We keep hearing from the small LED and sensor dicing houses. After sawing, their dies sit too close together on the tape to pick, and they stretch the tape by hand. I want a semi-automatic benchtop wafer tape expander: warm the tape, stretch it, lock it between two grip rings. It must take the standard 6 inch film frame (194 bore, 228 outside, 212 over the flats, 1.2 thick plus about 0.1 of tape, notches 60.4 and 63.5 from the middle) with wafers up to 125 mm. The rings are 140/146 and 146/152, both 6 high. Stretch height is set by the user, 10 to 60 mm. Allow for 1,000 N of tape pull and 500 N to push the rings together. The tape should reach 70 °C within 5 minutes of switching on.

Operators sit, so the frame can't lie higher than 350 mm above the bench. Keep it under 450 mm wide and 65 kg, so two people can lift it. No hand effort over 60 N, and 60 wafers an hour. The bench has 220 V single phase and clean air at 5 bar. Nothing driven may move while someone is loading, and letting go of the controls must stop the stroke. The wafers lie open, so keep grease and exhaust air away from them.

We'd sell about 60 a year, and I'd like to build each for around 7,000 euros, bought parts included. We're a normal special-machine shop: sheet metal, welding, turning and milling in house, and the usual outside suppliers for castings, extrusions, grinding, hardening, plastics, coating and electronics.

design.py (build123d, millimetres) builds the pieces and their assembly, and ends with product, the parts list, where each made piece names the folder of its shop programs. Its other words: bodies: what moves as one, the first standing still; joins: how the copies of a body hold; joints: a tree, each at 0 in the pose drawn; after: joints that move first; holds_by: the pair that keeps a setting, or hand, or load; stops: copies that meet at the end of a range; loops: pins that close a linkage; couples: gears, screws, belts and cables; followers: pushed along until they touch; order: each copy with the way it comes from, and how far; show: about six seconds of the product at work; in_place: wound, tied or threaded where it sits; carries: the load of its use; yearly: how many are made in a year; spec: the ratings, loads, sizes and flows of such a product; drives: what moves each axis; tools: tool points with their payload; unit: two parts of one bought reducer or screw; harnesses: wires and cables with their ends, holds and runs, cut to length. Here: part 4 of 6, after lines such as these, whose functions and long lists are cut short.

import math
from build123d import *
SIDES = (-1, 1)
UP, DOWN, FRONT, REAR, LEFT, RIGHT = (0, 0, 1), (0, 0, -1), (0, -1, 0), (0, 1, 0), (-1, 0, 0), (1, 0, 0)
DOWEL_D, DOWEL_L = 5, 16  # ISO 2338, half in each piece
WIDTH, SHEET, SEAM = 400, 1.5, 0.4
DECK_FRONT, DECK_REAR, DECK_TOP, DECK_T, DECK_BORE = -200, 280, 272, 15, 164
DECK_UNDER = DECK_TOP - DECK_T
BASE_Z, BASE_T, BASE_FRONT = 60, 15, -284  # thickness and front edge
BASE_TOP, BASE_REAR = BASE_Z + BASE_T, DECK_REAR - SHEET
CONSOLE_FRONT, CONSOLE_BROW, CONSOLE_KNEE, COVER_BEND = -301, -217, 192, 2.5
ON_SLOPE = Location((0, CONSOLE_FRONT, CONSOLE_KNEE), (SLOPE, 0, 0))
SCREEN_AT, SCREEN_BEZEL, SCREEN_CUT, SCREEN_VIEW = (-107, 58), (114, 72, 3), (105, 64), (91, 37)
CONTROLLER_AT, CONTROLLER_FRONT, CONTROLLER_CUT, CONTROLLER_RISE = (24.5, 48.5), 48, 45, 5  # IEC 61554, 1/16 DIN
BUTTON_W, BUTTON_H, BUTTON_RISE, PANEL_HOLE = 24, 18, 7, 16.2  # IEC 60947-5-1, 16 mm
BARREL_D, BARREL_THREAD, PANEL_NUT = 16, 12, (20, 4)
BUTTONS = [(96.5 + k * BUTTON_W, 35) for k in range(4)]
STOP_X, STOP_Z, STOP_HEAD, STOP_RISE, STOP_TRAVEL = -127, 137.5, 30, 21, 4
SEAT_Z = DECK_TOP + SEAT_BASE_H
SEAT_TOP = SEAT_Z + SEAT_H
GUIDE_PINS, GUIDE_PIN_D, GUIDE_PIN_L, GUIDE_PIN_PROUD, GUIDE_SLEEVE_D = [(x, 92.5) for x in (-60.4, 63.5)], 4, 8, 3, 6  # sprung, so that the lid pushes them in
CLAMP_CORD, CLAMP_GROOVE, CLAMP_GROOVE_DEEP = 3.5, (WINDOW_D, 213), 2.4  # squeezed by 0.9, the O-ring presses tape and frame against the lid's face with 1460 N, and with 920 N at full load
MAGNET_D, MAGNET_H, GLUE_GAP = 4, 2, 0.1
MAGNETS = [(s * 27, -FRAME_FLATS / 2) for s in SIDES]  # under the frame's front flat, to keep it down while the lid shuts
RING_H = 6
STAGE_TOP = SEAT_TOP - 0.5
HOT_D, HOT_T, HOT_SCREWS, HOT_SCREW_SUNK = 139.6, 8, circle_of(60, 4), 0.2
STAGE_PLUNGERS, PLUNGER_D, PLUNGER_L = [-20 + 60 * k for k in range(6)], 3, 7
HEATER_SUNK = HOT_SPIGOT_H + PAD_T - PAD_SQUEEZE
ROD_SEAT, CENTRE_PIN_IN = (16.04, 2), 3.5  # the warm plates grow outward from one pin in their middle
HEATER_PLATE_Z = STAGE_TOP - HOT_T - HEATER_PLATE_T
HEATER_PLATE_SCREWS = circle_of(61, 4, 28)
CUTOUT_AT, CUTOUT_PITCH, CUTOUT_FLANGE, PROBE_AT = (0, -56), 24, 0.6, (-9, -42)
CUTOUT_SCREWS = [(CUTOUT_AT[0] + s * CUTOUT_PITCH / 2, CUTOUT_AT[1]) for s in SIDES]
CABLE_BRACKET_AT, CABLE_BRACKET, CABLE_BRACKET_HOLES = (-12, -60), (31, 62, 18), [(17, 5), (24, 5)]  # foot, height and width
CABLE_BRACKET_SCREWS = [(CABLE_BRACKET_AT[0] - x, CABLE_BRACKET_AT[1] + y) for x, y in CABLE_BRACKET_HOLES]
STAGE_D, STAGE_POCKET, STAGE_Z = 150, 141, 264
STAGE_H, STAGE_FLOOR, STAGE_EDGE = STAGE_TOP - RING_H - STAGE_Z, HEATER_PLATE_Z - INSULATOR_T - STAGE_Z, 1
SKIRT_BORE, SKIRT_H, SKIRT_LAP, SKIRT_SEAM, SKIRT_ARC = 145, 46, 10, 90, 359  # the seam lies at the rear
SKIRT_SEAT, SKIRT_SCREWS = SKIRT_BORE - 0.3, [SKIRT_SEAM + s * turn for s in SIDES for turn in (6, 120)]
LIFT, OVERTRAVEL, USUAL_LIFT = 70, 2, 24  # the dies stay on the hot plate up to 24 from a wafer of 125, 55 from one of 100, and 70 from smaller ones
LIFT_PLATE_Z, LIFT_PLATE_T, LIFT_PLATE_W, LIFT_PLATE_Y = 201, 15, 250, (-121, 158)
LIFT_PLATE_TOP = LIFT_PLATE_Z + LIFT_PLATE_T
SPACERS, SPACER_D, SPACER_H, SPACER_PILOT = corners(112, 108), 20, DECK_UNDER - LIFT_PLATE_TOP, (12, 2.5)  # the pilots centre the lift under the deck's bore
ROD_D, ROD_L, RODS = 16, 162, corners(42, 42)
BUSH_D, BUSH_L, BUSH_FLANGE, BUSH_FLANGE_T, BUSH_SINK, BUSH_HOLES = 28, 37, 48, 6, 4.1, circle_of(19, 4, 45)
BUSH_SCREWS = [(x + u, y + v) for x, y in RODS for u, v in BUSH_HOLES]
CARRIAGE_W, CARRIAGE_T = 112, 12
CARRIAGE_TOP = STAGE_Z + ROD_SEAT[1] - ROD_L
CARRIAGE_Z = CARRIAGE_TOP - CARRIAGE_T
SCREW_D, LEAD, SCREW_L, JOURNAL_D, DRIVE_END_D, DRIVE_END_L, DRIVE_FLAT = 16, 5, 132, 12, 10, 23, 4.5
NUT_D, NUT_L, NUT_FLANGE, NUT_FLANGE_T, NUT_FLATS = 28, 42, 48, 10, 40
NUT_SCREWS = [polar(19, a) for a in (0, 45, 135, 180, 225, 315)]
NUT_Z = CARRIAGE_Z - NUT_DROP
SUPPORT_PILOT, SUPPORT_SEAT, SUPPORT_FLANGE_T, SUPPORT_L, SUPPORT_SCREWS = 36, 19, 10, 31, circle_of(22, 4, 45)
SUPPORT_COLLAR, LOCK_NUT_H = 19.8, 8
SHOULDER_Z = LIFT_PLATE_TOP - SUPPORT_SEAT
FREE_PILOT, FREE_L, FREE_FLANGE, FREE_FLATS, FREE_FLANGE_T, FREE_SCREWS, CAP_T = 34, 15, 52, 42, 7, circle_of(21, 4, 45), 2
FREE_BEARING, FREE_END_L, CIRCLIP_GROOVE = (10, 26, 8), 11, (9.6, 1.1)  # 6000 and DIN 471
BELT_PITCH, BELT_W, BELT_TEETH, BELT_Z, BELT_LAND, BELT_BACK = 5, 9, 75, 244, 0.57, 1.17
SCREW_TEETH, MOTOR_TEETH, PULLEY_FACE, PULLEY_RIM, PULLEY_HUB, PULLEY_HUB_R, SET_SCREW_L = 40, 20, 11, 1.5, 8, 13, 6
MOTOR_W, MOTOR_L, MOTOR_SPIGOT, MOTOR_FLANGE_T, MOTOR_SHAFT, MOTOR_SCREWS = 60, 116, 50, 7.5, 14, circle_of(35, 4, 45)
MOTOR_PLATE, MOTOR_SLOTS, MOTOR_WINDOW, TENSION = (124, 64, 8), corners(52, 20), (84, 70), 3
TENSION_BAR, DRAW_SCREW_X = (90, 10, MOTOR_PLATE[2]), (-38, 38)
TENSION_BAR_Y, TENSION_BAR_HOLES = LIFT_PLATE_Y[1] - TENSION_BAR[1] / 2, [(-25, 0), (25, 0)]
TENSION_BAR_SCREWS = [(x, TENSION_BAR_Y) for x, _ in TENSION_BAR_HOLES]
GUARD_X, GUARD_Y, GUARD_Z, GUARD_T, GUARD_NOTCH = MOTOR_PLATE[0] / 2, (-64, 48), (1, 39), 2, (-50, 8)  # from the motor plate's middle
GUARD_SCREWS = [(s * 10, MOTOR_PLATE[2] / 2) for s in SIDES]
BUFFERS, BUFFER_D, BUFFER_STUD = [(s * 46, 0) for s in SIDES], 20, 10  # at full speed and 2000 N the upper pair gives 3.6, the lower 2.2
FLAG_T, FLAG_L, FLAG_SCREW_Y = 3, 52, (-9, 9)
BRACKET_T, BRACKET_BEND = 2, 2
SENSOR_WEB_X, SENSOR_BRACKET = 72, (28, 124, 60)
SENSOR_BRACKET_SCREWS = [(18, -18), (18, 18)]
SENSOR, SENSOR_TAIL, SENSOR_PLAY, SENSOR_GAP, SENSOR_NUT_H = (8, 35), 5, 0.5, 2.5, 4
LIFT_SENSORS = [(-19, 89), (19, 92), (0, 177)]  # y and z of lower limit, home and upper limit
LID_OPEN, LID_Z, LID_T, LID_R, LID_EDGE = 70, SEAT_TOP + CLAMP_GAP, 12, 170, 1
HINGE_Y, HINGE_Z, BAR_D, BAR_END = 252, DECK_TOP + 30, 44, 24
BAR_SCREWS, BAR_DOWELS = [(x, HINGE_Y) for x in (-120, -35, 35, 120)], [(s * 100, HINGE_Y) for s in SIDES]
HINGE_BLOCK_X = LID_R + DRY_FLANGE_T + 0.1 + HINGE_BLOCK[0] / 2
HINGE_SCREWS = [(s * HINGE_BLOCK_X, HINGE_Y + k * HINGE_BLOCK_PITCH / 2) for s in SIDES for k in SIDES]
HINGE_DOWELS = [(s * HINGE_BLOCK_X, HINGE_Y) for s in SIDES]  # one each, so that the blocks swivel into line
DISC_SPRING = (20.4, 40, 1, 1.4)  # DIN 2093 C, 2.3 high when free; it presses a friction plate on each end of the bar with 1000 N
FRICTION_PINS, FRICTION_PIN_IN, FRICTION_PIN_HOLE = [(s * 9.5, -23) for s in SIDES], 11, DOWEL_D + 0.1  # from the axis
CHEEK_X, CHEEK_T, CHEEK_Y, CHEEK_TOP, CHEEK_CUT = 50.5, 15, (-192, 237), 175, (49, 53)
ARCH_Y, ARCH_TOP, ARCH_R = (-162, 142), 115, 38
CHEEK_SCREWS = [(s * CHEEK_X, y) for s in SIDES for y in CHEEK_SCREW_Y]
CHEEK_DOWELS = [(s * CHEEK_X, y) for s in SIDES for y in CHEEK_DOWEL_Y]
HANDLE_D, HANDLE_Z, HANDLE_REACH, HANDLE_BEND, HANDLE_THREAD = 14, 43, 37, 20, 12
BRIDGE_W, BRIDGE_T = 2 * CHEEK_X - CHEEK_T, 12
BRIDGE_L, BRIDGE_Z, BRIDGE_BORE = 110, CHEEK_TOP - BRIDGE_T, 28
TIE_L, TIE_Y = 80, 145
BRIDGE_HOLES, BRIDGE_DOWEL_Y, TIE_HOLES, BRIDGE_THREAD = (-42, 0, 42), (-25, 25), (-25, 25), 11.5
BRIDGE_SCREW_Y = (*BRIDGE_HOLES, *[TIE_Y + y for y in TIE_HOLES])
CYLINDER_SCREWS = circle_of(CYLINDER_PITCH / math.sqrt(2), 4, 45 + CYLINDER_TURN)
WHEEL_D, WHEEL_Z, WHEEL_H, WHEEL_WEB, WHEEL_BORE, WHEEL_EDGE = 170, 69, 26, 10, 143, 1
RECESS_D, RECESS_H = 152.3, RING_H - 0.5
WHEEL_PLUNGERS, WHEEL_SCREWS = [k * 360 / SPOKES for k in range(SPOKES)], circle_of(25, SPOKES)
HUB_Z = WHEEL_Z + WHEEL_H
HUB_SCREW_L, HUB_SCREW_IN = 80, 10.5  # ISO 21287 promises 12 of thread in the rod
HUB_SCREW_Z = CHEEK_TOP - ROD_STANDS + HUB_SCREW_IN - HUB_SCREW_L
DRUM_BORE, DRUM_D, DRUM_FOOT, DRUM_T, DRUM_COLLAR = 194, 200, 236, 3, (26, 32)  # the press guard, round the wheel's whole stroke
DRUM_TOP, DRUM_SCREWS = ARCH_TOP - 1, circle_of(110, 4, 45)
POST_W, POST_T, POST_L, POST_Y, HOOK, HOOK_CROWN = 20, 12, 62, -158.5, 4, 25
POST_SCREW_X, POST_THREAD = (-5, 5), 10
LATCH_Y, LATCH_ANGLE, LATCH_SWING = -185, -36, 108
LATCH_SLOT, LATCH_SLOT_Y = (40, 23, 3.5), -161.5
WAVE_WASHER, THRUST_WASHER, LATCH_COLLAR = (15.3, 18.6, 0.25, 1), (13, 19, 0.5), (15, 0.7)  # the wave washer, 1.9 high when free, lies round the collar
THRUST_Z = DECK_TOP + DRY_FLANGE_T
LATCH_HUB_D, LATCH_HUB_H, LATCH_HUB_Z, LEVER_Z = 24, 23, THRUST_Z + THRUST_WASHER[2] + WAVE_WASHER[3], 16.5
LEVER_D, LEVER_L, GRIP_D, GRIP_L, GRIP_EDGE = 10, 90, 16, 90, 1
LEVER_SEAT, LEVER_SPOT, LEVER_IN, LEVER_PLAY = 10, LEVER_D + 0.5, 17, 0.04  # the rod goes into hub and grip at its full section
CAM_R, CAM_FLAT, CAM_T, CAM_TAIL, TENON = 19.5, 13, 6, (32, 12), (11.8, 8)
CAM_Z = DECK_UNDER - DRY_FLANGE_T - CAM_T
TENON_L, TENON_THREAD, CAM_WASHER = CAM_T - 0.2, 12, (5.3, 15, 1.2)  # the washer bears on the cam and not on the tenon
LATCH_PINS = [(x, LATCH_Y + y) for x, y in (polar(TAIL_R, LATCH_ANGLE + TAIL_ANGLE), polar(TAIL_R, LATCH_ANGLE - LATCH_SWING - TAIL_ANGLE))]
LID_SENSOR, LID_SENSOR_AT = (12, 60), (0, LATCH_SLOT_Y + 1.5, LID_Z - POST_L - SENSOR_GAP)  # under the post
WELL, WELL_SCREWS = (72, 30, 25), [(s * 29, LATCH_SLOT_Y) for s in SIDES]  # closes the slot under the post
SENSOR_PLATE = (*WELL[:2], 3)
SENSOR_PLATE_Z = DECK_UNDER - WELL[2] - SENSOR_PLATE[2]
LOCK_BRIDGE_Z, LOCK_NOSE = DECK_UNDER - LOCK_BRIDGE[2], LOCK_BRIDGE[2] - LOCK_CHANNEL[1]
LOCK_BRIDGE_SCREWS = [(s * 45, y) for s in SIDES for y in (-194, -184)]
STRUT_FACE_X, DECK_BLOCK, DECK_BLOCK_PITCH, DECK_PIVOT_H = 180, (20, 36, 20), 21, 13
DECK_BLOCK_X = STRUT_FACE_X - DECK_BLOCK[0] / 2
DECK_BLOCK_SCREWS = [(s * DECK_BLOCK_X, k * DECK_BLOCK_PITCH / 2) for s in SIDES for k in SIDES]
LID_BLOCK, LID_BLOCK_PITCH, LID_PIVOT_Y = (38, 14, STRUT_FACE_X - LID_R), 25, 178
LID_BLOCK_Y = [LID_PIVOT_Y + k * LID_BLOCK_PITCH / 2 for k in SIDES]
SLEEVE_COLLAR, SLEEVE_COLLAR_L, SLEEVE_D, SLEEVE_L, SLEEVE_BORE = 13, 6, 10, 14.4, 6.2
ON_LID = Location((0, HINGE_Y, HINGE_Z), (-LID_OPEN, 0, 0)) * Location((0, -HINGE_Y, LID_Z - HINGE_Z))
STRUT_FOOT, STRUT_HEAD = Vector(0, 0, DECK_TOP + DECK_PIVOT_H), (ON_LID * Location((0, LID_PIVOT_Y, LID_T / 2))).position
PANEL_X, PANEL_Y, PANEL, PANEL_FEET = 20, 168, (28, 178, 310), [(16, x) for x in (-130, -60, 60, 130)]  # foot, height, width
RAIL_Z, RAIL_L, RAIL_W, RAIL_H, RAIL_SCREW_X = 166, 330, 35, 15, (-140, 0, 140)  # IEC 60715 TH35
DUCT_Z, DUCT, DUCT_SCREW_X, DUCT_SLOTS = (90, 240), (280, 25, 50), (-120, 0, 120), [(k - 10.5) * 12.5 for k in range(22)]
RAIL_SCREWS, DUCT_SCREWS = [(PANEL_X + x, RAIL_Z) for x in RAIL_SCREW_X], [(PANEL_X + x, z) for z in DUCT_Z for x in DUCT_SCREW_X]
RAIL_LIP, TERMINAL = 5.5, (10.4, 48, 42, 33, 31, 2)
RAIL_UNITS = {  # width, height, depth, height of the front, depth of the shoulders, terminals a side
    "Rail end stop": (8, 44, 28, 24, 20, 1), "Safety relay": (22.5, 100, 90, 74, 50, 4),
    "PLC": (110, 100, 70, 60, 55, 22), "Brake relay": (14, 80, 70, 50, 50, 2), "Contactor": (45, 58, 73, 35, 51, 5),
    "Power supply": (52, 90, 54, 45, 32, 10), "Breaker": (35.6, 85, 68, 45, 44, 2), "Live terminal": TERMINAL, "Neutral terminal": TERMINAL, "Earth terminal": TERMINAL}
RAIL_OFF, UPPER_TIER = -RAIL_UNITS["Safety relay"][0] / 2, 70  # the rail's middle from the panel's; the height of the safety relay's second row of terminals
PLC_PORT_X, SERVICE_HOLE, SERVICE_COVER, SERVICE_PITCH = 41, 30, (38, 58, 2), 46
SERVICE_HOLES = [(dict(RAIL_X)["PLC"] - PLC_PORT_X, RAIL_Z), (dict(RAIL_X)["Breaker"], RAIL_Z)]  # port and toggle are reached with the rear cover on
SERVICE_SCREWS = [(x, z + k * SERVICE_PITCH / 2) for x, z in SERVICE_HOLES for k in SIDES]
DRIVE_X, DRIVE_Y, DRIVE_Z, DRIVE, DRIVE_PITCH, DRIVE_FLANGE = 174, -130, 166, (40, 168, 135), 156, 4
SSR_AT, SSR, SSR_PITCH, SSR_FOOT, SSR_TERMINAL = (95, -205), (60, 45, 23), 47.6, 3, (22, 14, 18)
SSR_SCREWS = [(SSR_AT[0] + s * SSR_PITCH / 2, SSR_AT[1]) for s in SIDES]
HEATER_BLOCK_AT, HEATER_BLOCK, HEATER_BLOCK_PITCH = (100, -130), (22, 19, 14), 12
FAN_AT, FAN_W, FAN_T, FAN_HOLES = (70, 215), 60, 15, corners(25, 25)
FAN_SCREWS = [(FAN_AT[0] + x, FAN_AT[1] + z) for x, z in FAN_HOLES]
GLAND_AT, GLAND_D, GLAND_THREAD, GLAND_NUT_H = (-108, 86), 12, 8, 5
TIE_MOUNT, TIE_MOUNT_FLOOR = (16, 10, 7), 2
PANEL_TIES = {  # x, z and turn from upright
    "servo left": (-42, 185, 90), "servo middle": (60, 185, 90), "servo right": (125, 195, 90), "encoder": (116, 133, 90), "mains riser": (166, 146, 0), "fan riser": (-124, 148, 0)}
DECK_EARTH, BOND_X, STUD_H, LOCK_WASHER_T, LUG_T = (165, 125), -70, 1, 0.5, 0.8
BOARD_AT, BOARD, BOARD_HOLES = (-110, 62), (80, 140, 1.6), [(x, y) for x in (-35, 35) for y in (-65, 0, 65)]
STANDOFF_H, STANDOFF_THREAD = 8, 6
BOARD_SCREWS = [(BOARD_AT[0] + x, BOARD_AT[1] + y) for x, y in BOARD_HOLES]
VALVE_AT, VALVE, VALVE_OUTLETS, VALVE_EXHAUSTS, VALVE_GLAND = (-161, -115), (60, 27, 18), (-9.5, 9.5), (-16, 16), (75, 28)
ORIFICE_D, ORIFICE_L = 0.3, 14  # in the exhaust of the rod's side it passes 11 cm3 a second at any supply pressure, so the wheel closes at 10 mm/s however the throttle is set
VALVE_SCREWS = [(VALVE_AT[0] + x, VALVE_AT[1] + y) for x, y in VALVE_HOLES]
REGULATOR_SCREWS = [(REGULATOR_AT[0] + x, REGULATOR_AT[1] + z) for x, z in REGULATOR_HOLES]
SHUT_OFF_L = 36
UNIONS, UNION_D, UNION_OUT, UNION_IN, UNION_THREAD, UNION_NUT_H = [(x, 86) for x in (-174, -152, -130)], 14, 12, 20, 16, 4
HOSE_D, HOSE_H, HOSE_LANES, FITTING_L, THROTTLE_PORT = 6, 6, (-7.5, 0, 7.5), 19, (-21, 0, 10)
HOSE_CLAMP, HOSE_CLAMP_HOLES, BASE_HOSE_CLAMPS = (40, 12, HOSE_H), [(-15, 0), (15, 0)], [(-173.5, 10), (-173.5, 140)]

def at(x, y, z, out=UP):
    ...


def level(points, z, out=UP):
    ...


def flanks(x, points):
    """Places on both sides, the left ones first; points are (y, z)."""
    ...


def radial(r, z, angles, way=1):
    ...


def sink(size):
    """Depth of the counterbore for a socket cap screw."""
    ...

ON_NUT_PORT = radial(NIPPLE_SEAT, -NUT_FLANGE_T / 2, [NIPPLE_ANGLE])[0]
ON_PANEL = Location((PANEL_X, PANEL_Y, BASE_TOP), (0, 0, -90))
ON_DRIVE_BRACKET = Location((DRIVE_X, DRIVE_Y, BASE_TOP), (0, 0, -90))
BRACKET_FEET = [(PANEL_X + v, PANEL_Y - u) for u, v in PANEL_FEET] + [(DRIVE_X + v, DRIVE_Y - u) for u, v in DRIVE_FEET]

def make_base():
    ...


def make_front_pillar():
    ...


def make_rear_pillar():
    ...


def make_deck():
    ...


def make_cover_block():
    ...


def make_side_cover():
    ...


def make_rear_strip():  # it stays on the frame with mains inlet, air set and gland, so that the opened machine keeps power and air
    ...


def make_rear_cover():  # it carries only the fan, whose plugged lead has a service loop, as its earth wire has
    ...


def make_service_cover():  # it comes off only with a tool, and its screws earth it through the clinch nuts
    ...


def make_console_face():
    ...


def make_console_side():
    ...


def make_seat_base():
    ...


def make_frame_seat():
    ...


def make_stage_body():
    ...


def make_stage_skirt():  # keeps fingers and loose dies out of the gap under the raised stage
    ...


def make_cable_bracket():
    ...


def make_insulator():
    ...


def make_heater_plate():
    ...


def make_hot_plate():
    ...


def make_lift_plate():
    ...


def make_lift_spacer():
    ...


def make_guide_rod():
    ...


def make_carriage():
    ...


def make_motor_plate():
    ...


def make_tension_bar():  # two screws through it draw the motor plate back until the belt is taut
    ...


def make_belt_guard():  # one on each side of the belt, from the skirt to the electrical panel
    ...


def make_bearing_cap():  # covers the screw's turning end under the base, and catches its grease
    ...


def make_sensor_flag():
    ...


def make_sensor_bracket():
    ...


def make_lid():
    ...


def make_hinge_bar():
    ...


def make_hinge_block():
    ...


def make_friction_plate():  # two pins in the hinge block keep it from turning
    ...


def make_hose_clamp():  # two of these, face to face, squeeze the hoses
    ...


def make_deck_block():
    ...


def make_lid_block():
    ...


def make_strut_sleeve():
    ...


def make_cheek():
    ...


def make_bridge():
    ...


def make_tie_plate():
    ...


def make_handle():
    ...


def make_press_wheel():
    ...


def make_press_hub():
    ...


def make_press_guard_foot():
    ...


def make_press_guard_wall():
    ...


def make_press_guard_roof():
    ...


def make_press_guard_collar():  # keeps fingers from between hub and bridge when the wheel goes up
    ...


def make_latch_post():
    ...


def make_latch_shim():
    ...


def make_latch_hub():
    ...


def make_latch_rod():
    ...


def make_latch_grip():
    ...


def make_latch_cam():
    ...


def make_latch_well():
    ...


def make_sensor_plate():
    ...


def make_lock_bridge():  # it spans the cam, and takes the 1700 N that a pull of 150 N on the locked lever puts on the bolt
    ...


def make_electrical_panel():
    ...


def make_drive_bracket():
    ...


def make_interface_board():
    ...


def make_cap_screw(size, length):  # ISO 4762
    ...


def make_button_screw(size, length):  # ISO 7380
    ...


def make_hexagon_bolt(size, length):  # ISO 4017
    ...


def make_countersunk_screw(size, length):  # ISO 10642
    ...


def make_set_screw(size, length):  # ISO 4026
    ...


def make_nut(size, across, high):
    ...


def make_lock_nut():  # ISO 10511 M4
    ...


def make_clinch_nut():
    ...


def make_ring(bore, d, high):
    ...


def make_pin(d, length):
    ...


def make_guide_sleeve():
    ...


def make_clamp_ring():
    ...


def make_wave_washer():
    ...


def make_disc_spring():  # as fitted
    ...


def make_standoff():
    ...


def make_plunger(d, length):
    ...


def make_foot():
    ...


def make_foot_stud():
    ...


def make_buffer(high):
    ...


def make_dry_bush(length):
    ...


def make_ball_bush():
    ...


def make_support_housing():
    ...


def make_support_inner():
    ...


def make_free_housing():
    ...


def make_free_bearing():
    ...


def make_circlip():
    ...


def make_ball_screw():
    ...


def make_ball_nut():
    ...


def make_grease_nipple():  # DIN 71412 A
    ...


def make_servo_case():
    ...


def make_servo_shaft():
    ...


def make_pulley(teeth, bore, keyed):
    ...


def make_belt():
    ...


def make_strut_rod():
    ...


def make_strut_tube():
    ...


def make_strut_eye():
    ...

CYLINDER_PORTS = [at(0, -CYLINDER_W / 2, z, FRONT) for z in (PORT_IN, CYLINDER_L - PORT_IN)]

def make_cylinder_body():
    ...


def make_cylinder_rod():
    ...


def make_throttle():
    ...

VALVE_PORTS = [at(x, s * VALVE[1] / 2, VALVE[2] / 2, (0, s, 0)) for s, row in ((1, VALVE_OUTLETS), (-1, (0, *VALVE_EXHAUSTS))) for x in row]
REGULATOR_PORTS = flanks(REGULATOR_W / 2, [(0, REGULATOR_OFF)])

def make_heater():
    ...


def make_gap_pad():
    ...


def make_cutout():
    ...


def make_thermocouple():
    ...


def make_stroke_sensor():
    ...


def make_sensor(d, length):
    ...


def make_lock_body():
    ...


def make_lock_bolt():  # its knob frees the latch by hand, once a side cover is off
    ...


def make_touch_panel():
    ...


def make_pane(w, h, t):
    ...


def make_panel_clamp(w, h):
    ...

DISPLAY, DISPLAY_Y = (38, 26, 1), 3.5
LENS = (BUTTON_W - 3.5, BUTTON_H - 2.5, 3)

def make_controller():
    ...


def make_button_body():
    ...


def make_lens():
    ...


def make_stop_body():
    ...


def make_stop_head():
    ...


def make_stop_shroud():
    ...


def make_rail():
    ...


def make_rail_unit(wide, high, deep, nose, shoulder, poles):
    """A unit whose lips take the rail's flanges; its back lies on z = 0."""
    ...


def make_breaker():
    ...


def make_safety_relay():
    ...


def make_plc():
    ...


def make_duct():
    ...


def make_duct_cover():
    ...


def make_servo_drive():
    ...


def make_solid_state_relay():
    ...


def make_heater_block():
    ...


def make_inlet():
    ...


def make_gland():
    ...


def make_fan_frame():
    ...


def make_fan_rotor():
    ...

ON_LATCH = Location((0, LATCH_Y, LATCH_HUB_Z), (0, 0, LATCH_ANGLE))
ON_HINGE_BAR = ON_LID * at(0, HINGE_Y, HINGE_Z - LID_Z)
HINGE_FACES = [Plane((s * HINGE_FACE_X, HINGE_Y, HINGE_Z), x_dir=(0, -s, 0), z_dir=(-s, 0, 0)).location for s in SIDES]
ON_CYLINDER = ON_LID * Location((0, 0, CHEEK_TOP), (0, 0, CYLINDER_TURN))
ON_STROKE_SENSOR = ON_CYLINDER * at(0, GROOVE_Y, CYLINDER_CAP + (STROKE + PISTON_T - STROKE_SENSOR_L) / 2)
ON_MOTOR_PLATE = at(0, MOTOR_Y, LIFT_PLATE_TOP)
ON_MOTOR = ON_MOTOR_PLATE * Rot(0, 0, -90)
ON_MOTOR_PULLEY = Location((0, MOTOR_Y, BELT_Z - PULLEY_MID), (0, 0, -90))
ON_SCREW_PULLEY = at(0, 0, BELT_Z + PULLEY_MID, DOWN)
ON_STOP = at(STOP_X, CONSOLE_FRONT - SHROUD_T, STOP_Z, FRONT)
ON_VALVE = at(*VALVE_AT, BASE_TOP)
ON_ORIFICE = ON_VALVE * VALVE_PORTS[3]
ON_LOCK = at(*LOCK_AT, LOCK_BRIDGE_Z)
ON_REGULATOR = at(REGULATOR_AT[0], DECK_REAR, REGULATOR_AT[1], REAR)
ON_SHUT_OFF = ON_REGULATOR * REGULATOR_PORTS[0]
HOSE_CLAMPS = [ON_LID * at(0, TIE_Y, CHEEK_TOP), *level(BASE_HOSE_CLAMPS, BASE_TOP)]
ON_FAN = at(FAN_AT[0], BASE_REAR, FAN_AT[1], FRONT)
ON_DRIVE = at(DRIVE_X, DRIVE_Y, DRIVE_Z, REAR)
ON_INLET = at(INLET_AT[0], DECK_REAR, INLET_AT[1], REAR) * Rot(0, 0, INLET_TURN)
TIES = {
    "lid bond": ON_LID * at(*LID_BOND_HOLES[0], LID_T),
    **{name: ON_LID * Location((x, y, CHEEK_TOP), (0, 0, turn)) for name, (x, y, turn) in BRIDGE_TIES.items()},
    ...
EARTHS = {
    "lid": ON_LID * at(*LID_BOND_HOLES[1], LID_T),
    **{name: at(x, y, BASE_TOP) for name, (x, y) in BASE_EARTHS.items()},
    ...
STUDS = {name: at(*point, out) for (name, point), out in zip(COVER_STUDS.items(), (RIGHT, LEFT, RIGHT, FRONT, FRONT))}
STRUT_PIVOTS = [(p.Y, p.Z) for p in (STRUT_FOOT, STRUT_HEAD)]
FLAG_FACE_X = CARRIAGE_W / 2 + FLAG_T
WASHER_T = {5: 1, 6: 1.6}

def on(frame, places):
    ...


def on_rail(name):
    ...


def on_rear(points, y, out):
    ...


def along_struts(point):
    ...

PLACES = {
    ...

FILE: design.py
    "Frame magnet": level(MAGNETS, SEAT_TOP - GLUE_GAP, DOWN),
    "Stage screw": level(RODS, STAGE_Z + STAGE_FLOOR - sink(6)),
    "Skirt screw": radial(SKIRT_BORE / 2 + SHEET, STAGE_Z + SKIRT_LAP / 2, SKIRT_SCREWS),
    "Heater plate screw": level(HEATER_PLATE_SCREWS, STAGE_TOP - HOT_T - sink(4)),
    "Cut-out screw": level(CUTOUT_SCREWS, HEATER_PLATE_Z - CUTOUT_FLANGE, DOWN),
    "Hot plate screw": level(HOT_SCREWS, STAGE_TOP - HOT_SCREW_SUNK),
    "Cable bracket screw": level(CABLE_BRACKET_SCREWS, STAGE_Z - BRACKET_T, DOWN),
    "Stage plunger": radial(HOT_D / 2, STAGE_TOP - RING_H / 2, STAGE_PLUNGERS),
    "Lift spacer": level(SPACERS, LIFT_PLATE_TOP),
    "Upper spacer screw": level(SPACERS, DECK_TOP - sink(6)),
    "Lower spacer screw": level(SPACERS, LIFT_PLATE_Z, DOWN),
    "Ball bush": level(RODS, LIFT_PLATE_TOP, DOWN),
    "Ball bush screw": level(BUSH_SCREWS, LIFT_PLATE_TOP + BUSH_FLANGE_T - BUSH_SINK),
    "Guide rod": level(RODS, CARRIAGE_TOP),
    "Carriage screw": level(RODS, CARRIAGE_Z, DOWN),
    "Ball nut screw": level(NUT_SCREWS, NUT_Z - NUT_FLANGE_T, DOWN),
    "Support screw": level(SUPPORT_SCREWS, LIFT_PLATE_TOP + SUPPORT_FLANGE_T),
    "Free support screw": level(FREE_SCREWS, BASE_Z - FREE_FLANGE_T - CAP_T, DOWN),
    "Servo washer": on(ON_MOTOR, level(MOTOR_SCREWS, -MOTOR_FLANGE_T, DOWN)),
    "Servo screw": on(ON_MOTOR, level(MOTOR_SCREWS, -MOTOR_FLANGE_T - WASHER_T[5], DOWN)),
    "Belt guard": [ON_MOTOR_PLATE * at(s * (GUARD_X + GUARD_T / 2), 0, 0) for s in SIDES],
    "Belt guard screw": on(ON_MOTOR_PLATE, flanks(GUARD_X + GUARD_T, GUARD_SCREWS)),
    "Motor plate washer": on(ON_MOTOR_PLATE, level(MOTOR_SLOTS, MOTOR_PLATE[2])),
    "Motor plate screw": on(ON_MOTOR_PLATE, level(MOTOR_SLOTS, MOTOR_PLATE[2] + WASHER_T[5])),
    "Tension bar screw": level(TENSION_BAR_SCREWS, LIFT_PLATE_TOP + TENSION_BAR[2]),
    "Draw screw": on_rear([(x, LIFT_PLATE_TOP + TENSION_BAR[2] / 2) for x in DRAW_SCREW_X], LIFT_PLATE_Y[1], REAR),
    "Pulley set screw": [frame * at(r + SET_SCREW_L, 0, PULLEY_HUB / 2, RIGHT) for frame, r in ((ON_SCREW_PULLEY, DRIVE_FLAT), (ON_MOTOR_PULLEY, MOTOR_SHAFT / 2))],
    "Lower buffer": level(BUFFERS, BASE_TOP),
    "Upper buffer": level(BUFFERS, LIFT_PLATE_Z, DOWN),
    "Flag screw": [at(FLAG_FACE_X, y, CARRIAGE_Z + CARRIAGE_T / 2, RIGHT) for y in FLAG_SCREW_Y],
    "Sensor bracket screw": [at(SENSOR_WEB_X + x, y, LIFT_PLATE_Z - BRACKET_T, DOWN) for x, y in SENSOR_BRACKET_SCREWS],
    "Lift sensor": [at(FLAG_FACE_X + SENSOR_GAP, y, z, LEFT) for y, z in LIFT_SENSORS],
    "Lift sensor nut": on(at(SENSOR_WEB_X + BRACKET_T / 2, 0, 0), flanks(BRACKET_T / 2, LIFT_SENSORS)),
    "Hinge block": [Location((s * HINGE_BLOCK_X, HINGE_Y, DECK_TOP), (0, 0, 90 - 90 * s)) for s in SIDES],
    "Hinge bush": HINGE_FACES,
    "Hinge block dowel": level(HINGE_DOWELS, DECK_TOP - DOWEL_L / 2),
    "Hinge bar dowel": on(ON_LID, level(BAR_DOWELS, -DOWEL_L / 2)),
    "Hinge block screw": level(HINGE_SCREWS, DECK_UNDER, DOWN),
    "Hinge bar screw": on(ON_LID, level(BAR_SCREWS, LID_T)),
    "Hinge spring": HINGE_FACES,
    "Friction plate": [face * at(0, 0, DISC_SPRING[3]) for face in HINGE_FACES],
    "Friction plate pin": [pin for face in HINGE_FACES for pin in on(face, level(FRICTION_PINS, -FRICTION_PIN_IN))],
    "Hose clamp": HOSE_CLAMPS + [place * at(0, 0, 2 * HOSE_H, DOWN) for place in HOSE_CLAMPS],
    "Hose clamp screw": [screw for place in HOSE_CLAMPS for screw in on(place, level(HOSE_CLAMP_HOLES, 2 * HOSE_H))],
    "Deck block": [at(s * DECK_BLOCK_X, 0, DECK_TOP) for s in SIDES],
    "Deck block screw": level(DECK_BLOCK_SCREWS, DECK_TOP + DECK_BLOCK[2] - sink(5)),
    "Lid block": on(ON_LID, flanks(LID_R, [(LID_PIVOT_Y, LID_T / 2)])),
    "Lid block screw": on(ON_LID, flanks(STRUT_FACE_X - sink(4), [(y, LID_T / 2) for y in LID_BLOCK_Y])),
    "Strut sleeve": flanks(STRUT_FACE_X, STRUT_PIVOTS),
    "Strut washer": flanks(STRUT_FACE_X + SLEEVE_L, STRUT_PIVOTS),
    "Strut screw": flanks(STRUT_FACE_X + SLEEVE_L + WASHER_T[6], STRUT_PIVOTS),
    "Gas spring rod": along_struts(STRUT_FOOT),
    "Gas spring tube": along_struts(STRUT_HEAD),
    "Gas spring eye": along_struts(STRUT_HEAD),
    "Cheek": on(ON_LID, [at(s * CHEEK_X, 0, 0) for s in SIDES]),
    "Cheek screw": on(ON_LID, level(CHEEK_SCREWS, sink(8), DOWN)),
    "Cheek dowel": on(ON_LID, level(CHEEK_DOWELS, LID_T - DOWEL_L / 2)),
    "Press guard screw": on(ON_LID, level(DRUM_SCREWS, LID_T + DRUM_T)),
    "Bridge dowel": on(ON_LID, flanks((BRIDGE_W - DOWEL_L) / 2, [(y, BRIDGE_Z + BRIDGE_T / 2) for y in BRIDGE_DOWEL_Y])),
    "Bridge screw": on(ON_LID, flanks(CHEEK_X + CHEEK_T / 2, [(y, BRIDGE_Z + BRIDGE_T / 2) for y in BRIDGE_SCREW_Y])),
    "Handle screw": on(ON_LID, [at(s * CHEEK_X, ARCH_Y[0], HANDLE_Z, REAR) for s in SIDES]),
    "Cylinder screw": on(ON_LID, level(CYLINDER_SCREWS, BRIDGE_Z + sink(6), DOWN)),
    "Throttle": on(ON_CYLINDER, CYLINDER_PORTS),
    "Wheel screw": on(ON_LID, level(WHEEL_SCREWS, HUB_Z - WHEEL_WEB + sink(5), DOWN)),
    "Wheel plunger": on(ON_LID, radial(RECESS_D / 2, WHEEL_Z + RING_H / 2, WHEEL_PLUNGERS, -1)),
    "Latch post screw": on(ON_LID, [at(x, POST_Y, LID_T) for x in POST_SCREW_X]),
    "Latch bush": [at(0, LATCH_Y, DECK_UNDER, DOWN), at(0, LATCH_Y, DECK_TOP)],
    "Latch stop pin": level(LATCH_PINS, DECK_UNDER - CAM_T),
    "Sensor plate screw": level(WELL_SCREWS, SENSOR_PLATE_Z, DOWN),
    "Lid sensor": [at(*LID_SENSOR_AT)],
    "Lid sensor nut": [at(*LID_SENSOR_AT[:2], SENSOR_PLATE_Z, DOWN), at(*LID_SENSOR_AT[:2], SENSOR_PLATE_Z + SENSOR_PLATE[2])],
    "Lock bridge screw": level(LOCK_BRIDGE_SCREWS, LOCK_BRIDGE_Z, DOWN),
    "Bracket screw": level(BRACKET_FEET, BASE_TOP + BRACKET_T),
    "Panel clinch nut": on_rear(RAIL_SCREWS + DUCT_SCREWS, PANEL_Y - BRACKET_T, FRONT),
    "Tie clinch nut": on_rear([tie[:2] for tie in PANEL_TIES.values()], PANEL_Y, REAR),
    "Drive clinch nut": [ON_DRIVE * at(0, k * DRIVE_PITCH / 2, -BRACKET_T, DOWN) for k in SIDES],
    "Rail screw": on_rear(RAIL_SCREWS, PANEL_Y + 1, REAR),
    "Duct": on_rear([(PANEL_X, z) for z in DUCT_Z], PANEL_Y, REAR),
    "Duct cover": on_rear([(PANEL_X, z) for z in DUCT_Z], PANEL_Y + DUCT[2], REAR),
    "Duct screw": on_rear(DUCT_SCREWS, PANEL_Y + SHEET, REAR),
    **{name: on_rail(name) for name in RAIL_UNITS},
    "Drive screw": [ON_DRIVE * at(0, k * DRIVE_PITCH / 2, DRIVE_FLANGE) for k in SIDES],
    "Relay screw": level(SSR_SCREWS, BASE_TOP + SSR_FOOT),
    "Board standoff": level(BOARD_SCREWS, BASE_TOP),
    "Board screw": level(BOARD_SCREWS, BASE_TOP + STANDOFF_H + BOARD[2]),
    "Fan screw": on_rear(FAN_SCREWS, DECK_REAR, REAR),
    "Fan nut": on_rear(FAN_SCREWS, BASE_REAR - FAN_T, FRONT),
    "Service cover": on_rear(SERVICE_HOLES, DECK_REAR, REAR),
    "Service cover screw": on_rear(SERVICE_SCREWS, DECK_REAR + SERVICE_COVER[2], REAR),
    "Service clinch nut": on_rear(SERVICE_SCREWS, BASE_REAR, FRONT),
    "Tie mount": list(TIES.values()),
    "Tie mount screw": [place * at(0, 0, TIE_MOUNT_FLOOR) for place in TIES.values()],
    "Earth lock washer": list(EARTHS.values()),
    "Earth screw": [place * at(0, 0, LOCK_WASHER_T + LUG_T) for place in EARTHS.values()],
    "Earth stud": list(STUDS.values()),
    "Stud lock washer": [place * at(0, 0, STUD_H) for place in STUDS.values()],
    "Earth nut": [place * at(0, 0, STUD_H + LOCK_WASHER_T + LUG_T) for place in STUDS.values()],
    "Bulkhead union": on_rear(UNIONS, DECK_REAR, REAR),
    "Union nut": on_rear(UNIONS, BASE_REAR, FRONT),
    "Valve screw": level(VALVE_SCREWS, BASE_TOP + VALVE[2]),
    "Valve fitting": on(ON_VALVE, VALVE_PORTS[:3]),
    "Silencer": [ON_ORIFICE * at(0, 0, ORIFICE_L), ON_VALVE * VALVE_PORTS[4]],
    "Regulator fitting": [ON_REGULATOR * REGULATOR_PORTS[1], ON_SHUT_OFF * at(0, 0, SHUT_OFF_L)],
    "Regulator screw": on_rear(REGULATOR_SCREWS, DECK_REAR + BRACKET_T, REAR),
    "Regulator nut": on_rear(REGULATOR_SCREWS, BASE_REAR, FRONT),
}


def placed(name, piece):
    return [place * piece for place in PLACES[name]]


if __name__ == "__main__":
    assembly = Compound(children=[
        at(0, 0, BASE_Z) * make_base(),  # Base-1
        *placed("Foot", make_foot()),  # Foot
        *placed("Foot stud", make_foot_stud()),  # Foot stud
        *placed("Foot nut", make_nut(10, 16, 8.4)),  # Foot nut
        *placed("Front pillar", make_front_pillar()),  # Front pillar
        *placed("Rear pillar", make_rear_pillar()),  # Rear pillar
        *placed("Base screw", make_cap_screw(5, 20)),  # Base screw
        at(0, 0, DECK_UNDER) * make_deck(),  # Deck-1
        *placed("Deck screw", make_cap_screw(5, 20)),  # Deck screw
        *placed("Cover block", make_cover_block()),  # Cover block
        *placed("Cover block screw", make_cap_screw(4, 25)),  # Cover block screw
        *placed("Side cover", make_side_cover()),  # Side cover
        *placed("Side cover screw", make_button_screw(3, 8)),  # Side cover screw
        at(0, DECK_REAR, 0) * make_rear_cover(),  # Rear cover-1
        *placed("Rear cover screw", make_button_screw(3, 8)),  # Rear cover screw
        at(0, DECK_REAR, 0) * make_rear_strip(),  # Rear strip-1
        *placed("Rear strip screw", make_button_screw(3, 8)),  # Rear strip screw
        at(0, 0, 0) * make_console_face(),  # Console face-1
        *placed("Console side", make_console_side()),  # Console side
        *placed("Console screw", make_button_screw(3, 8)),  # Console screw
        ON_SLOPE * at(*SCREEN_AT, 0) * make_touch_panel(),  # Touch panel-1
        ON_SLOPE * at(*SCREEN_AT, 1) * make_pane(*SCREEN_VIEW, 1.5),  # Touch screen-1
        ON_SLOPE * at(*SCREEN_AT, 0) * make_panel_clamp(*SCREEN_CUT),  # Touch panel clamp-1
        ON_SLOPE * at(*CONTROLLER_AT, 0) * make_controller(),  # Temperature controller-1
        ON_SLOPE * at(*CONTROLLER_AT, 0) * at(0, DISPLAY_Y, CONTROLLER_RISE - DISPLAY[2]) * make_pane(*DISPLAY),  # Controller display-1
        ON_SLOPE * at(*CONTROLLER_AT, 0) * make_panel_clamp(CONTROLLER_CUT, CONTROLLER_CUT),  # Controller clamp-1
        *placed("Button body", make_button_body()),  # Button body
        ON_SLOPE * at(*BUTTONS[0], BUTTON_RISE - LENS[2]) * make_lens(),  # Amber lens-1
        *placed("Green lens", make_lens()),  # Green lens
        ON_SLOPE * at(*BUTTONS[3], BUTTON_RISE - LENS[2]) * make_lens(),  # Red lens-1
        *placed("Button nut", make_ring(BARREL_D, *PANEL_NUT)),  # Button nut
        at(STOP_X, CONSOLE_FRONT, STOP_Z, FRONT) * make_stop_shroud(),  # Emergency stop shroud-1
        ON_STOP * make_stop_body(),  # Emergency stop body-1
        ON_STOP * make_stop_head(),  # Emergency stop head-1
        at(STOP_X, CONSOLE_FRONT + SHEET, STOP_Z, REAR) * make_ring(BARREL_D, *PANEL_NUT),  # Emergency stop nut-1
        at(0, 0, DECK_TOP) * make_seat_base(),  # Seat base-1
        *placed("Seat base screw", make_cap_screw(5, 25)),  # Seat base screw
        at(0, 0, SEAT_Z) * make_frame_seat(),  # Frame seat-1
        *placed("Frame seat screw", make_cap_screw(5, 16)),  # Frame seat screw
        *placed("Guide pin", make_pin(GUIDE_PIN_D, GUIDE_PIN_L)),  # Guide pin
        *placed("Guide pin sleeve", make_guide_sleeve()),  # Guide pin sleeve
        at(0, 0, SEAT_TOP - CLAMP_GROOVE_DEEP + CLAMP_CORD / 2) * make_clamp_ring(),  # Clamp ring-1
        *placed("Frame magnet", make_pin(MAGNET_D, MAGNET_H)),  # Frame magnet
        at(0, 0, STAGE_Z) * make_stage_body(),  # Stage body-1
        *placed("Stage screw", make_cap_screw(6, 16)),  # Stage screw
        at(0, 0, STAGE_Z + SKIRT_LAP) * make_stage_skirt(),  # Stage skirt-1
        *placed("Skirt screw", make_button_screw(3, 6)),  # Skirt screw

        at(0, 0, HEATER_PLATE_Z + CENTRE_PIN_IN, DOWN) * make_pin(DOWEL_D, DOWEL_L),  # Centre pin-1
        at(0, 0, STAGE_Z + STAGE_FLOOR) * make_insulator(),  # Insulator-1
        at(0, 0, HEATER_PLATE_Z) * make_heater_plate(),  # Heater plate-1
        *placed("Heater plate screw", make_cap_screw(4, 20)),  # Heater plate screw
        at(0, 0, STAGE_TOP - HOT_T - HEATER_SUNK) * make_heater(),  # Heater-1
        at(0, 0, STAGE_TOP - HOT_T - HEATER_SUNK) * make_gap_pad(),  # Gap pad-1
        at(*CUTOUT_AT, HEATER_PLATE_Z, DOWN) * make_cutout(),  # Thermal cut-out-1
        *placed("Cut-out screw", make_cap_screw(3, 6)),  # Cut-out screw
        at(*PROBE_AT, HEATER_PLATE_Z, DOWN) * make_thermocouple(),  # Thermocouple-1
        at(0, 0, STAGE_TOP) * make_hot_plate(),  # Hot plate-1
        *placed("Hot plate screw", make_countersunk_screw(3, 16)),  # Hot plate screw
        *placed("Stage plunger", make_plunger(PLUNGER_D, PLUNGER_L)),  # Stage plunger
        at(*CABLE_BRACKET_AT, STAGE_Z) * Rot(0, 180, 0) * make_cable_bracket(),  # Cable bracket-1
        *placed("Cable bracket screw", make_cap_screw(3, 8)),  # Cable bracket screw
        at(0, 0, LIFT_PLATE_Z) * make_lift_plate(),  # Lift plate-1
        *placed("Lift spacer", make_lift_spacer()),  # Lift spacer
        *placed("Upper spacer screw", make_cap_screw(6, 20)),  # Upper spacer screw
        *placed("Lower spacer screw", make_cap_screw(6, 25)),  # Lower spacer screw
        *placed("Ball bush", make_ball_bush()),  # Ball bush
        *placed("Ball bush screw", make_cap_screw(4, 12)),  # Ball bush screw
        *placed("Guide rod", make_guide_rod()),  # Guide rod
        at(0, 0, CARRIAGE_Z) * make_carriage(),  # Carriage-1
        *placed("Carriage screw", make_cap_screw(6, 25)),  # Carriage screw
        at(0, 0, SHOULDER_Z) * make_ball_screw(),  # Ball screw-1
        at(0, 0, NUT_Z) * make_ball_nut(),  # Ball nut-1
        at(0, 0, NUT_Z) * ON_NUT_PORT * make_grease_nipple(),  # Grease nipple-1
        *placed("Ball nut screw", make_button_screw(5, 20)),  # Ball nut screw
        at(0, 0, SHOULDER_Z, DOWN) * make_support_housing(),  # Screw support housing-1
        at(0, 0, SHOULDER_Z, DOWN) * make_support_inner(),  # Screw support inner-1
        *placed("Support screw", make_cap_screw(4, 20)),  # Support screw
        at(0, 0, SHOULDER_Z + SUPPORT_L) * make_nut(JOURNAL_D, 19, LOCK_NUT_H),  # Bearing lock nut-1
        at(0, 0, BASE_Z + FREE_L / 2 - FREE_FLANGE_T, DOWN) * make_free_housing(),  # Free support housing-1
        at(0, 0, SHOULDER_Z - SCREW_L - FREE_BEARING[2] / 2) * make_free_bearing(),  # Free support bearing-1
        at(0, 0, BASE_Z - FREE_FLANGE_T, DOWN) * make_bearing_cap(),  # Bearing cap-1
        *placed("Free support screw", make_cap_screw(4, 16)),  # Free support screw
        at(0, 0, SHOULDER_Z - SCREW_L - FREE_BEARING[2], DOWN) * make_circlip(),  # Screw circlip-1
        ON_MOTOR_PLATE * make_motor_plate(),  # Motor plate-1
        *placed("Belt guard", make_belt_guard()),  # Belt guard
        *placed("Belt guard screw", make_cap_screw(3, 8)),  # Belt guard screw
        *placed("Motor plate washer", make_ring(5.3, 10, WASHER_T[5])),  # Motor plate washer
        *placed("Motor plate screw", make_hexagon_bolt(5, 20)),  # Motor plate screw
        at(0, TENSION_BAR_Y, LIFT_PLATE_TOP) * make_tension_bar(),  # Tension bar-1
        *placed("Tension bar screw", make_cap_screw(4, 20)),  # Tension bar screw
        *placed("Draw screw", make_hexagon_bolt(4, 25)),  # Draw screw
        ON_MOTOR * make_servo_case(),  # Servo case-1
        ON_MOTOR * make_servo_shaft(),  # Servo shaft-1
        *placed("Servo washer", make_ring(5.3, 10, WASHER_T[5])),  # Servo washer
        *placed("Servo screw", make_cap_screw(5, 16)),  # Servo screw
        ON_MOTOR_PULLEY * make_pulley(MOTOR_TEETH, MOTOR_SHAFT, True),  # Motor pulley-1
        ON_SCREW_PULLEY * make_pulley(SCREW_TEETH, DRIVE_END_D, False),  # Screw pulley-1
        *placed("Pulley set screw", make_set_screw(4, SET_SCREW_L)),  # Pulley set screw
        at(0, 0, BELT_Z) * make_belt(),  # Belt-1
        *placed("Lower buffer", make_buffer(CARRIAGE_Z - OVERTRAVEL - BASE_TOP)),  # Lower buffer
        *placed("Upper buffer", make_buffer(LIFT_PLATE_Z - CARRIAGE_TOP - LIFT - OVERTRAVEL)),  # Upper buffer
        at(CARRIAGE_W / 2, 0, CARRIAGE_Z + CARRIAGE_T / 2, RIGHT) * make_sensor_flag(),  # Sensor flag-1
        *placed("Flag screw", make_button_screw(3, 10)),  # Flag screw
        at(SENSOR_WEB_X, 0, LIFT_PLATE_Z, DOWN) * make_sensor_bracket(),  # Sensor bracket-1
        *placed("Sensor bracket screw", make_cap_screw(4, 12)),  # Sensor bracket screw
        *placed("Lift sensor", make_sensor(*SENSOR)),  # Lift sensor
        *placed("Lift sensor nut", make_nut(8, 13, SENSOR_NUT_H)),  # Lift sensor nut
        ON_LID * make_lid(),  # Lid-1
        ON_HINGE_BAR * make_hinge_bar(),  # Hinge bar-1
        *placed("Hinge bar screw", make_cap_screw(6, 25)),  # Hinge bar screw
        *placed("Hinge bar dowel", make_pin(DOWEL_D, DOWEL_L)),  # Hinge bar dowel
        *placed("Hinge block", make_hinge_block()),  # Hinge block
        *placed("Hinge bush", make_dry_bush(12)),  # Hinge bush
        *placed("Hinge block screw", make_cap_screw(6, 30)),  # Hinge block screw
        *placed("Hinge block dowel", make_pin(DOWEL_D, DOWEL_L)),  # Hinge block dowel
        *placed("Hinge spring", make_disc_spring()),  # Hinge spring
        *placed("Friction plate", make_friction_plate()),  # Friction plate
        *placed("Friction plate pin", make_pin(DOWEL_D, DOWEL_L)),  # Friction plate pin
        *placed("Hose clamp", make_hose_clamp()),  # Hose clamp
        *placed("Hose clamp screw", make_cap_screw(4, 20)),  # Hose clamp screw
        *placed("Deck block", make_deck_block()),  # Deck block
        *placed("Deck block screw", make_cap_screw(5, 25)),  # Deck block screw
        *placed("Lid block", make_lid_block()),  # Lid block
        *placed("Lid block screw", make_cap_screw(4, 16)),  # Lid block screw
        *placed("Strut sleeve", make_strut_sleeve()),  # Strut sleeve
        *placed("Strut washer", make_ring(6.4, 12, WASHER_T[6])),  # Strut washer
        *placed("Strut screw", make_button_screw(6, 25)),  # Strut screw
        *placed("Gas spring rod", make_strut_rod()),  # Gas spring rod
        *placed("Gas spring tube", make_strut_tube()),  # Gas spring tube
        *placed("Gas spring eye", make_strut_eye()),  # Gas spring eye
        *placed("Cheek", make_cheek()),  # Cheek
        *placed("Cheek screw", make_cap_screw(8, 20)),  # Cheek screw
        *placed("Cheek dowel", make_pin(DOWEL_D, DOWEL_L)),  # Cheek dowel
        ON_LID * at(0, 0, BRIDGE_Z) * make_bridge(),  # Bridge-1
        ON_LID * at(0, TIE_Y, BRIDGE_Z) * make_tie_plate(),  # Tie plate-1
        *placed("Bridge screw", make_cap_screw(5, 25)),  # Bridge screw
        *placed("Bridge dowel", make_pin(DOWEL_D, DOWEL_L)),  # Bridge dowel
        ON_LID * at(0, CHEEK_Y[0], HANDLE_Z) * make_handle(),  # Handle-1
        *placed("Handle screw", make_cap_screw(6, 40)),  # Handle screw
        ON_CYLINDER * make_cylinder_body(),  # Cylinder body-1
        ON_CYLINDER * make_cylinder_rod(),  # Cylinder rod-1
        *placed("Cylinder screw", make_cap_screw(6, 16)),  # Cylinder screw
        *placed("Throttle", make_throttle()),  # Throttle
        ON_STROKE_SENSOR * make_stroke_sensor(),  # Stroke sensor-1
        ON_LID * at(0, 0, HUB_Z) * make_press_hub(),  # Press hub-1
        ON_LID * at(0, 0, HUB_SCREW_Z, DOWN) * make_cap_screw(8, HUB_SCREW_L),  # Press hub screw-1
        ON_LID * at(0, 0, WHEEL_Z) * make_press_wheel(),  # Press wheel-1
        *placed("Wheel screw", make_cap_screw(5, 16)),  # Wheel screw
        *placed("Wheel plunger", make_plunger(PLUNGER_D, PLUNGER_L)),  # Wheel plunger
        ON_LID * at(0, 0, LID_T) * make_press_guard_foot(),  # Press guard foot-1
        ON_LID * at(0, 0, LID_T + DRUM_T) * make_press_guard_wall(),  # Press guard wall-1
        ON_LID * at(0, 0, DRUM_TOP - DRUM_T) * make_press_guard_roof(),  # Press guard roof-1
        ON_LID * at(0, 0, DRUM_TOP) * make_press_guard_collar(),  # Press guard collar-1
        *placed("Press guard screw", make_button_screw(4, 8)),  # Press guard screw
        ON_LID * at(0, POST_Y, 0) * make_latch_post(),  # Latch post-1
        ON_LID * at(0, POST_Y, 0) * make_latch_shim(),  # Latch shim-1
        *placed("Latch post screw", make_cap_screw(5, 20)),  # Latch post screw
        *placed("Latch bush", make_dry_bush(7)),  # Latch bush
        at(0, LATCH_Y, THRUST_Z) * make_ring(*THRUST_WASHER),  # Latch thrust washer-1
        at(0, LATCH_Y, THRUST_Z + THRUST_WASHER[2]) * make_wave_washer(),  # Latch wave washer-1
        ON_LATCH * make_latch_hub(),  # Latch hub-1
        ON_LATCH * at(LEVER_SEAT - LEVER_IN, 0, LEVER_Z, RIGHT) * make_latch_rod(),  # Latch rod-1
        ON_LATCH * at(LEVER_SEAT + LEVER_L, 0, LEVER_Z, RIGHT) * make_latch_grip(),  # Latch grip-1
        at(0, LATCH_Y, CAM_Z) * make_latch_cam(),  # Latch cam-1
        at(0, LATCH_Y, CAM_Z, DOWN) * make_ring(*CAM_WASHER),  # Cam washer-1
        at(0, LATCH_Y, CAM_Z - CAM_WASHER[2], DOWN) * make_cap_screw(5, 12),  # Cam screw-1
        *placed("Latch stop pin", make_pin(DOWEL_D, DOWEL_L)),  # Latch stop pin
        at(0, LATCH_SLOT_Y, SENSOR_PLATE_Z) * make_sensor_plate(),  # Sensor plate-1
        at(0, LATCH_SLOT_Y, DECK_UNDER) * make_latch_well(),  # Latch well-1
        *placed("Sensor plate screw", make_cap_screw(4, 35)),  # Sensor plate screw
        at(0, 0, LOCK_BRIDGE_Z) * make_lock_bridge(),  # Lock bridge-1
        *placed("Lock bridge screw", make_cap_screw(5, 30)),  # Lock bridge screw
        ON_LOCK * make_lock_body(),  # Lock body-1
        ON_LOCK * make_lock_bolt(),  # Lock bolt-1
        *placed("Lid sensor", make_sensor(*LID_SENSOR)),  # Lid sensor
        *placed("Lid sensor nut", make_nut(LID_SENSOR[0], 17, SENSOR_NUT_H)),  # Lid sensor nut
        ON_PANEL * make_electrical_panel(),  # Electrical panel-1
        ON_DRIVE_BRACKET * make_drive_bracket(),  # Drive bracket-1
        *placed("Bracket screw", make_cap_screw(5, 12)),  # Bracket screw
        *placed("Panel clinch nut", make_clinch_nut()),  # Panel clinch nut
        *placed("Tie clinch nut", make_clinch_nut()),  # Tie clinch nut
        *placed("Drive clinch nut", make_clinch_nut()),  # Drive clinch nut
        at(PANEL_X + RAIL_OFF, PANEL_Y, RAIL_Z, REAR) * make_rail(),  # Rail-1
        *placed("Rail screw", make_button_screw(4, 6)),  # Rail screw
        *placed("Duct", make_duct()),  # Duct
        *placed("Duct cover", make_duct_cover()),  # Duct cover
        *placed("Duct screw", make_button_screw(4, 6)),  # Duct screw
        *placed("Breaker", make_breaker()),  # Breaker
        *placed("Contactor", make_rail_unit(*RAIL_UNITS["Contactor"])),  # Contactor
        *placed("Power supply", make_rail_unit(*RAIL_UNITS["Power supply"])),  # Power supply
        *placed("Brake relay", make_rail_unit(*RAIL_UNITS["Brake relay"])),  # Brake relay
        *placed("PLC", make_plc()),  # PLC
        *placed("Safety relay", make_safety_relay()),  # Safety relay
        *placed("Live terminal", make_rail_unit(*TERMINAL)),  # Live terminal
        *placed("Neutral terminal", make_rail_unit(*TERMINAL)),  # Neutral terminal
        *placed("Earth terminal", make_rail_unit(*TERMINAL)),  # Earth terminal
        *placed("Rail end stop", make_rail_unit(*RAIL_UNITS["Rail end stop"])),  # Rail end stop
        ON_DRIVE * make_servo_drive(),  # Servo drive-1
        *placed("Drive screw", make_cap_screw(4, 8)),  # Drive screw
        at(*SSR_AT, BASE_TOP) * make_solid_state_relay(),  # Solid state relay-1
        *placed("Relay screw", make_cap_screw(4, 12)),  # Relay screw
        at(*BOARD_AT, BASE_TOP + STANDOFF_H) * make_interface_board(),  # Interface board-1
        *placed("Board standoff", make_standoff()),  # Board standoff
        *placed("Board screw", make_cap_screw(3, 6)),  # Board screw
        ON_INLET * make_inlet(),  # Mains inlet-1
        ON_FAN * make_fan_frame(),  # Fan frame-1
        ON_FAN * make_fan_rotor(),  # Fan rotor-1
        *placed("Fan screw", make_button_screw(4, 25)),  # Fan screw
        *placed("Fan nut", make_lock_nut()),  # Fan nut
        at(*HEATER_BLOCK_AT, BASE_TOP) * make_heater_block(),  # Ceramic terminal-1
        at(*HEATER_BLOCK_AT, BASE_TOP + HEATER_BLOCK[2]) * make_cap_screw(3, 20),  # Ceramic terminal screw-1
        at(GLAND_AT[0], DECK_REAR, GLAND_AT[1], REAR) * make_gland(),  # Cable gland-1
        at(GLAND_AT[0], BASE_REAR, GLAND_AT[1], FRONT) * make_nut(GLAND_D, 17, GLAND_NUT_H),  # Gland nut-1
        *placed("Service cover", make_service_cover()),  # Service cover
        *placed("Service cover screw", make_button_screw(4, 6)),  # Service cover screw
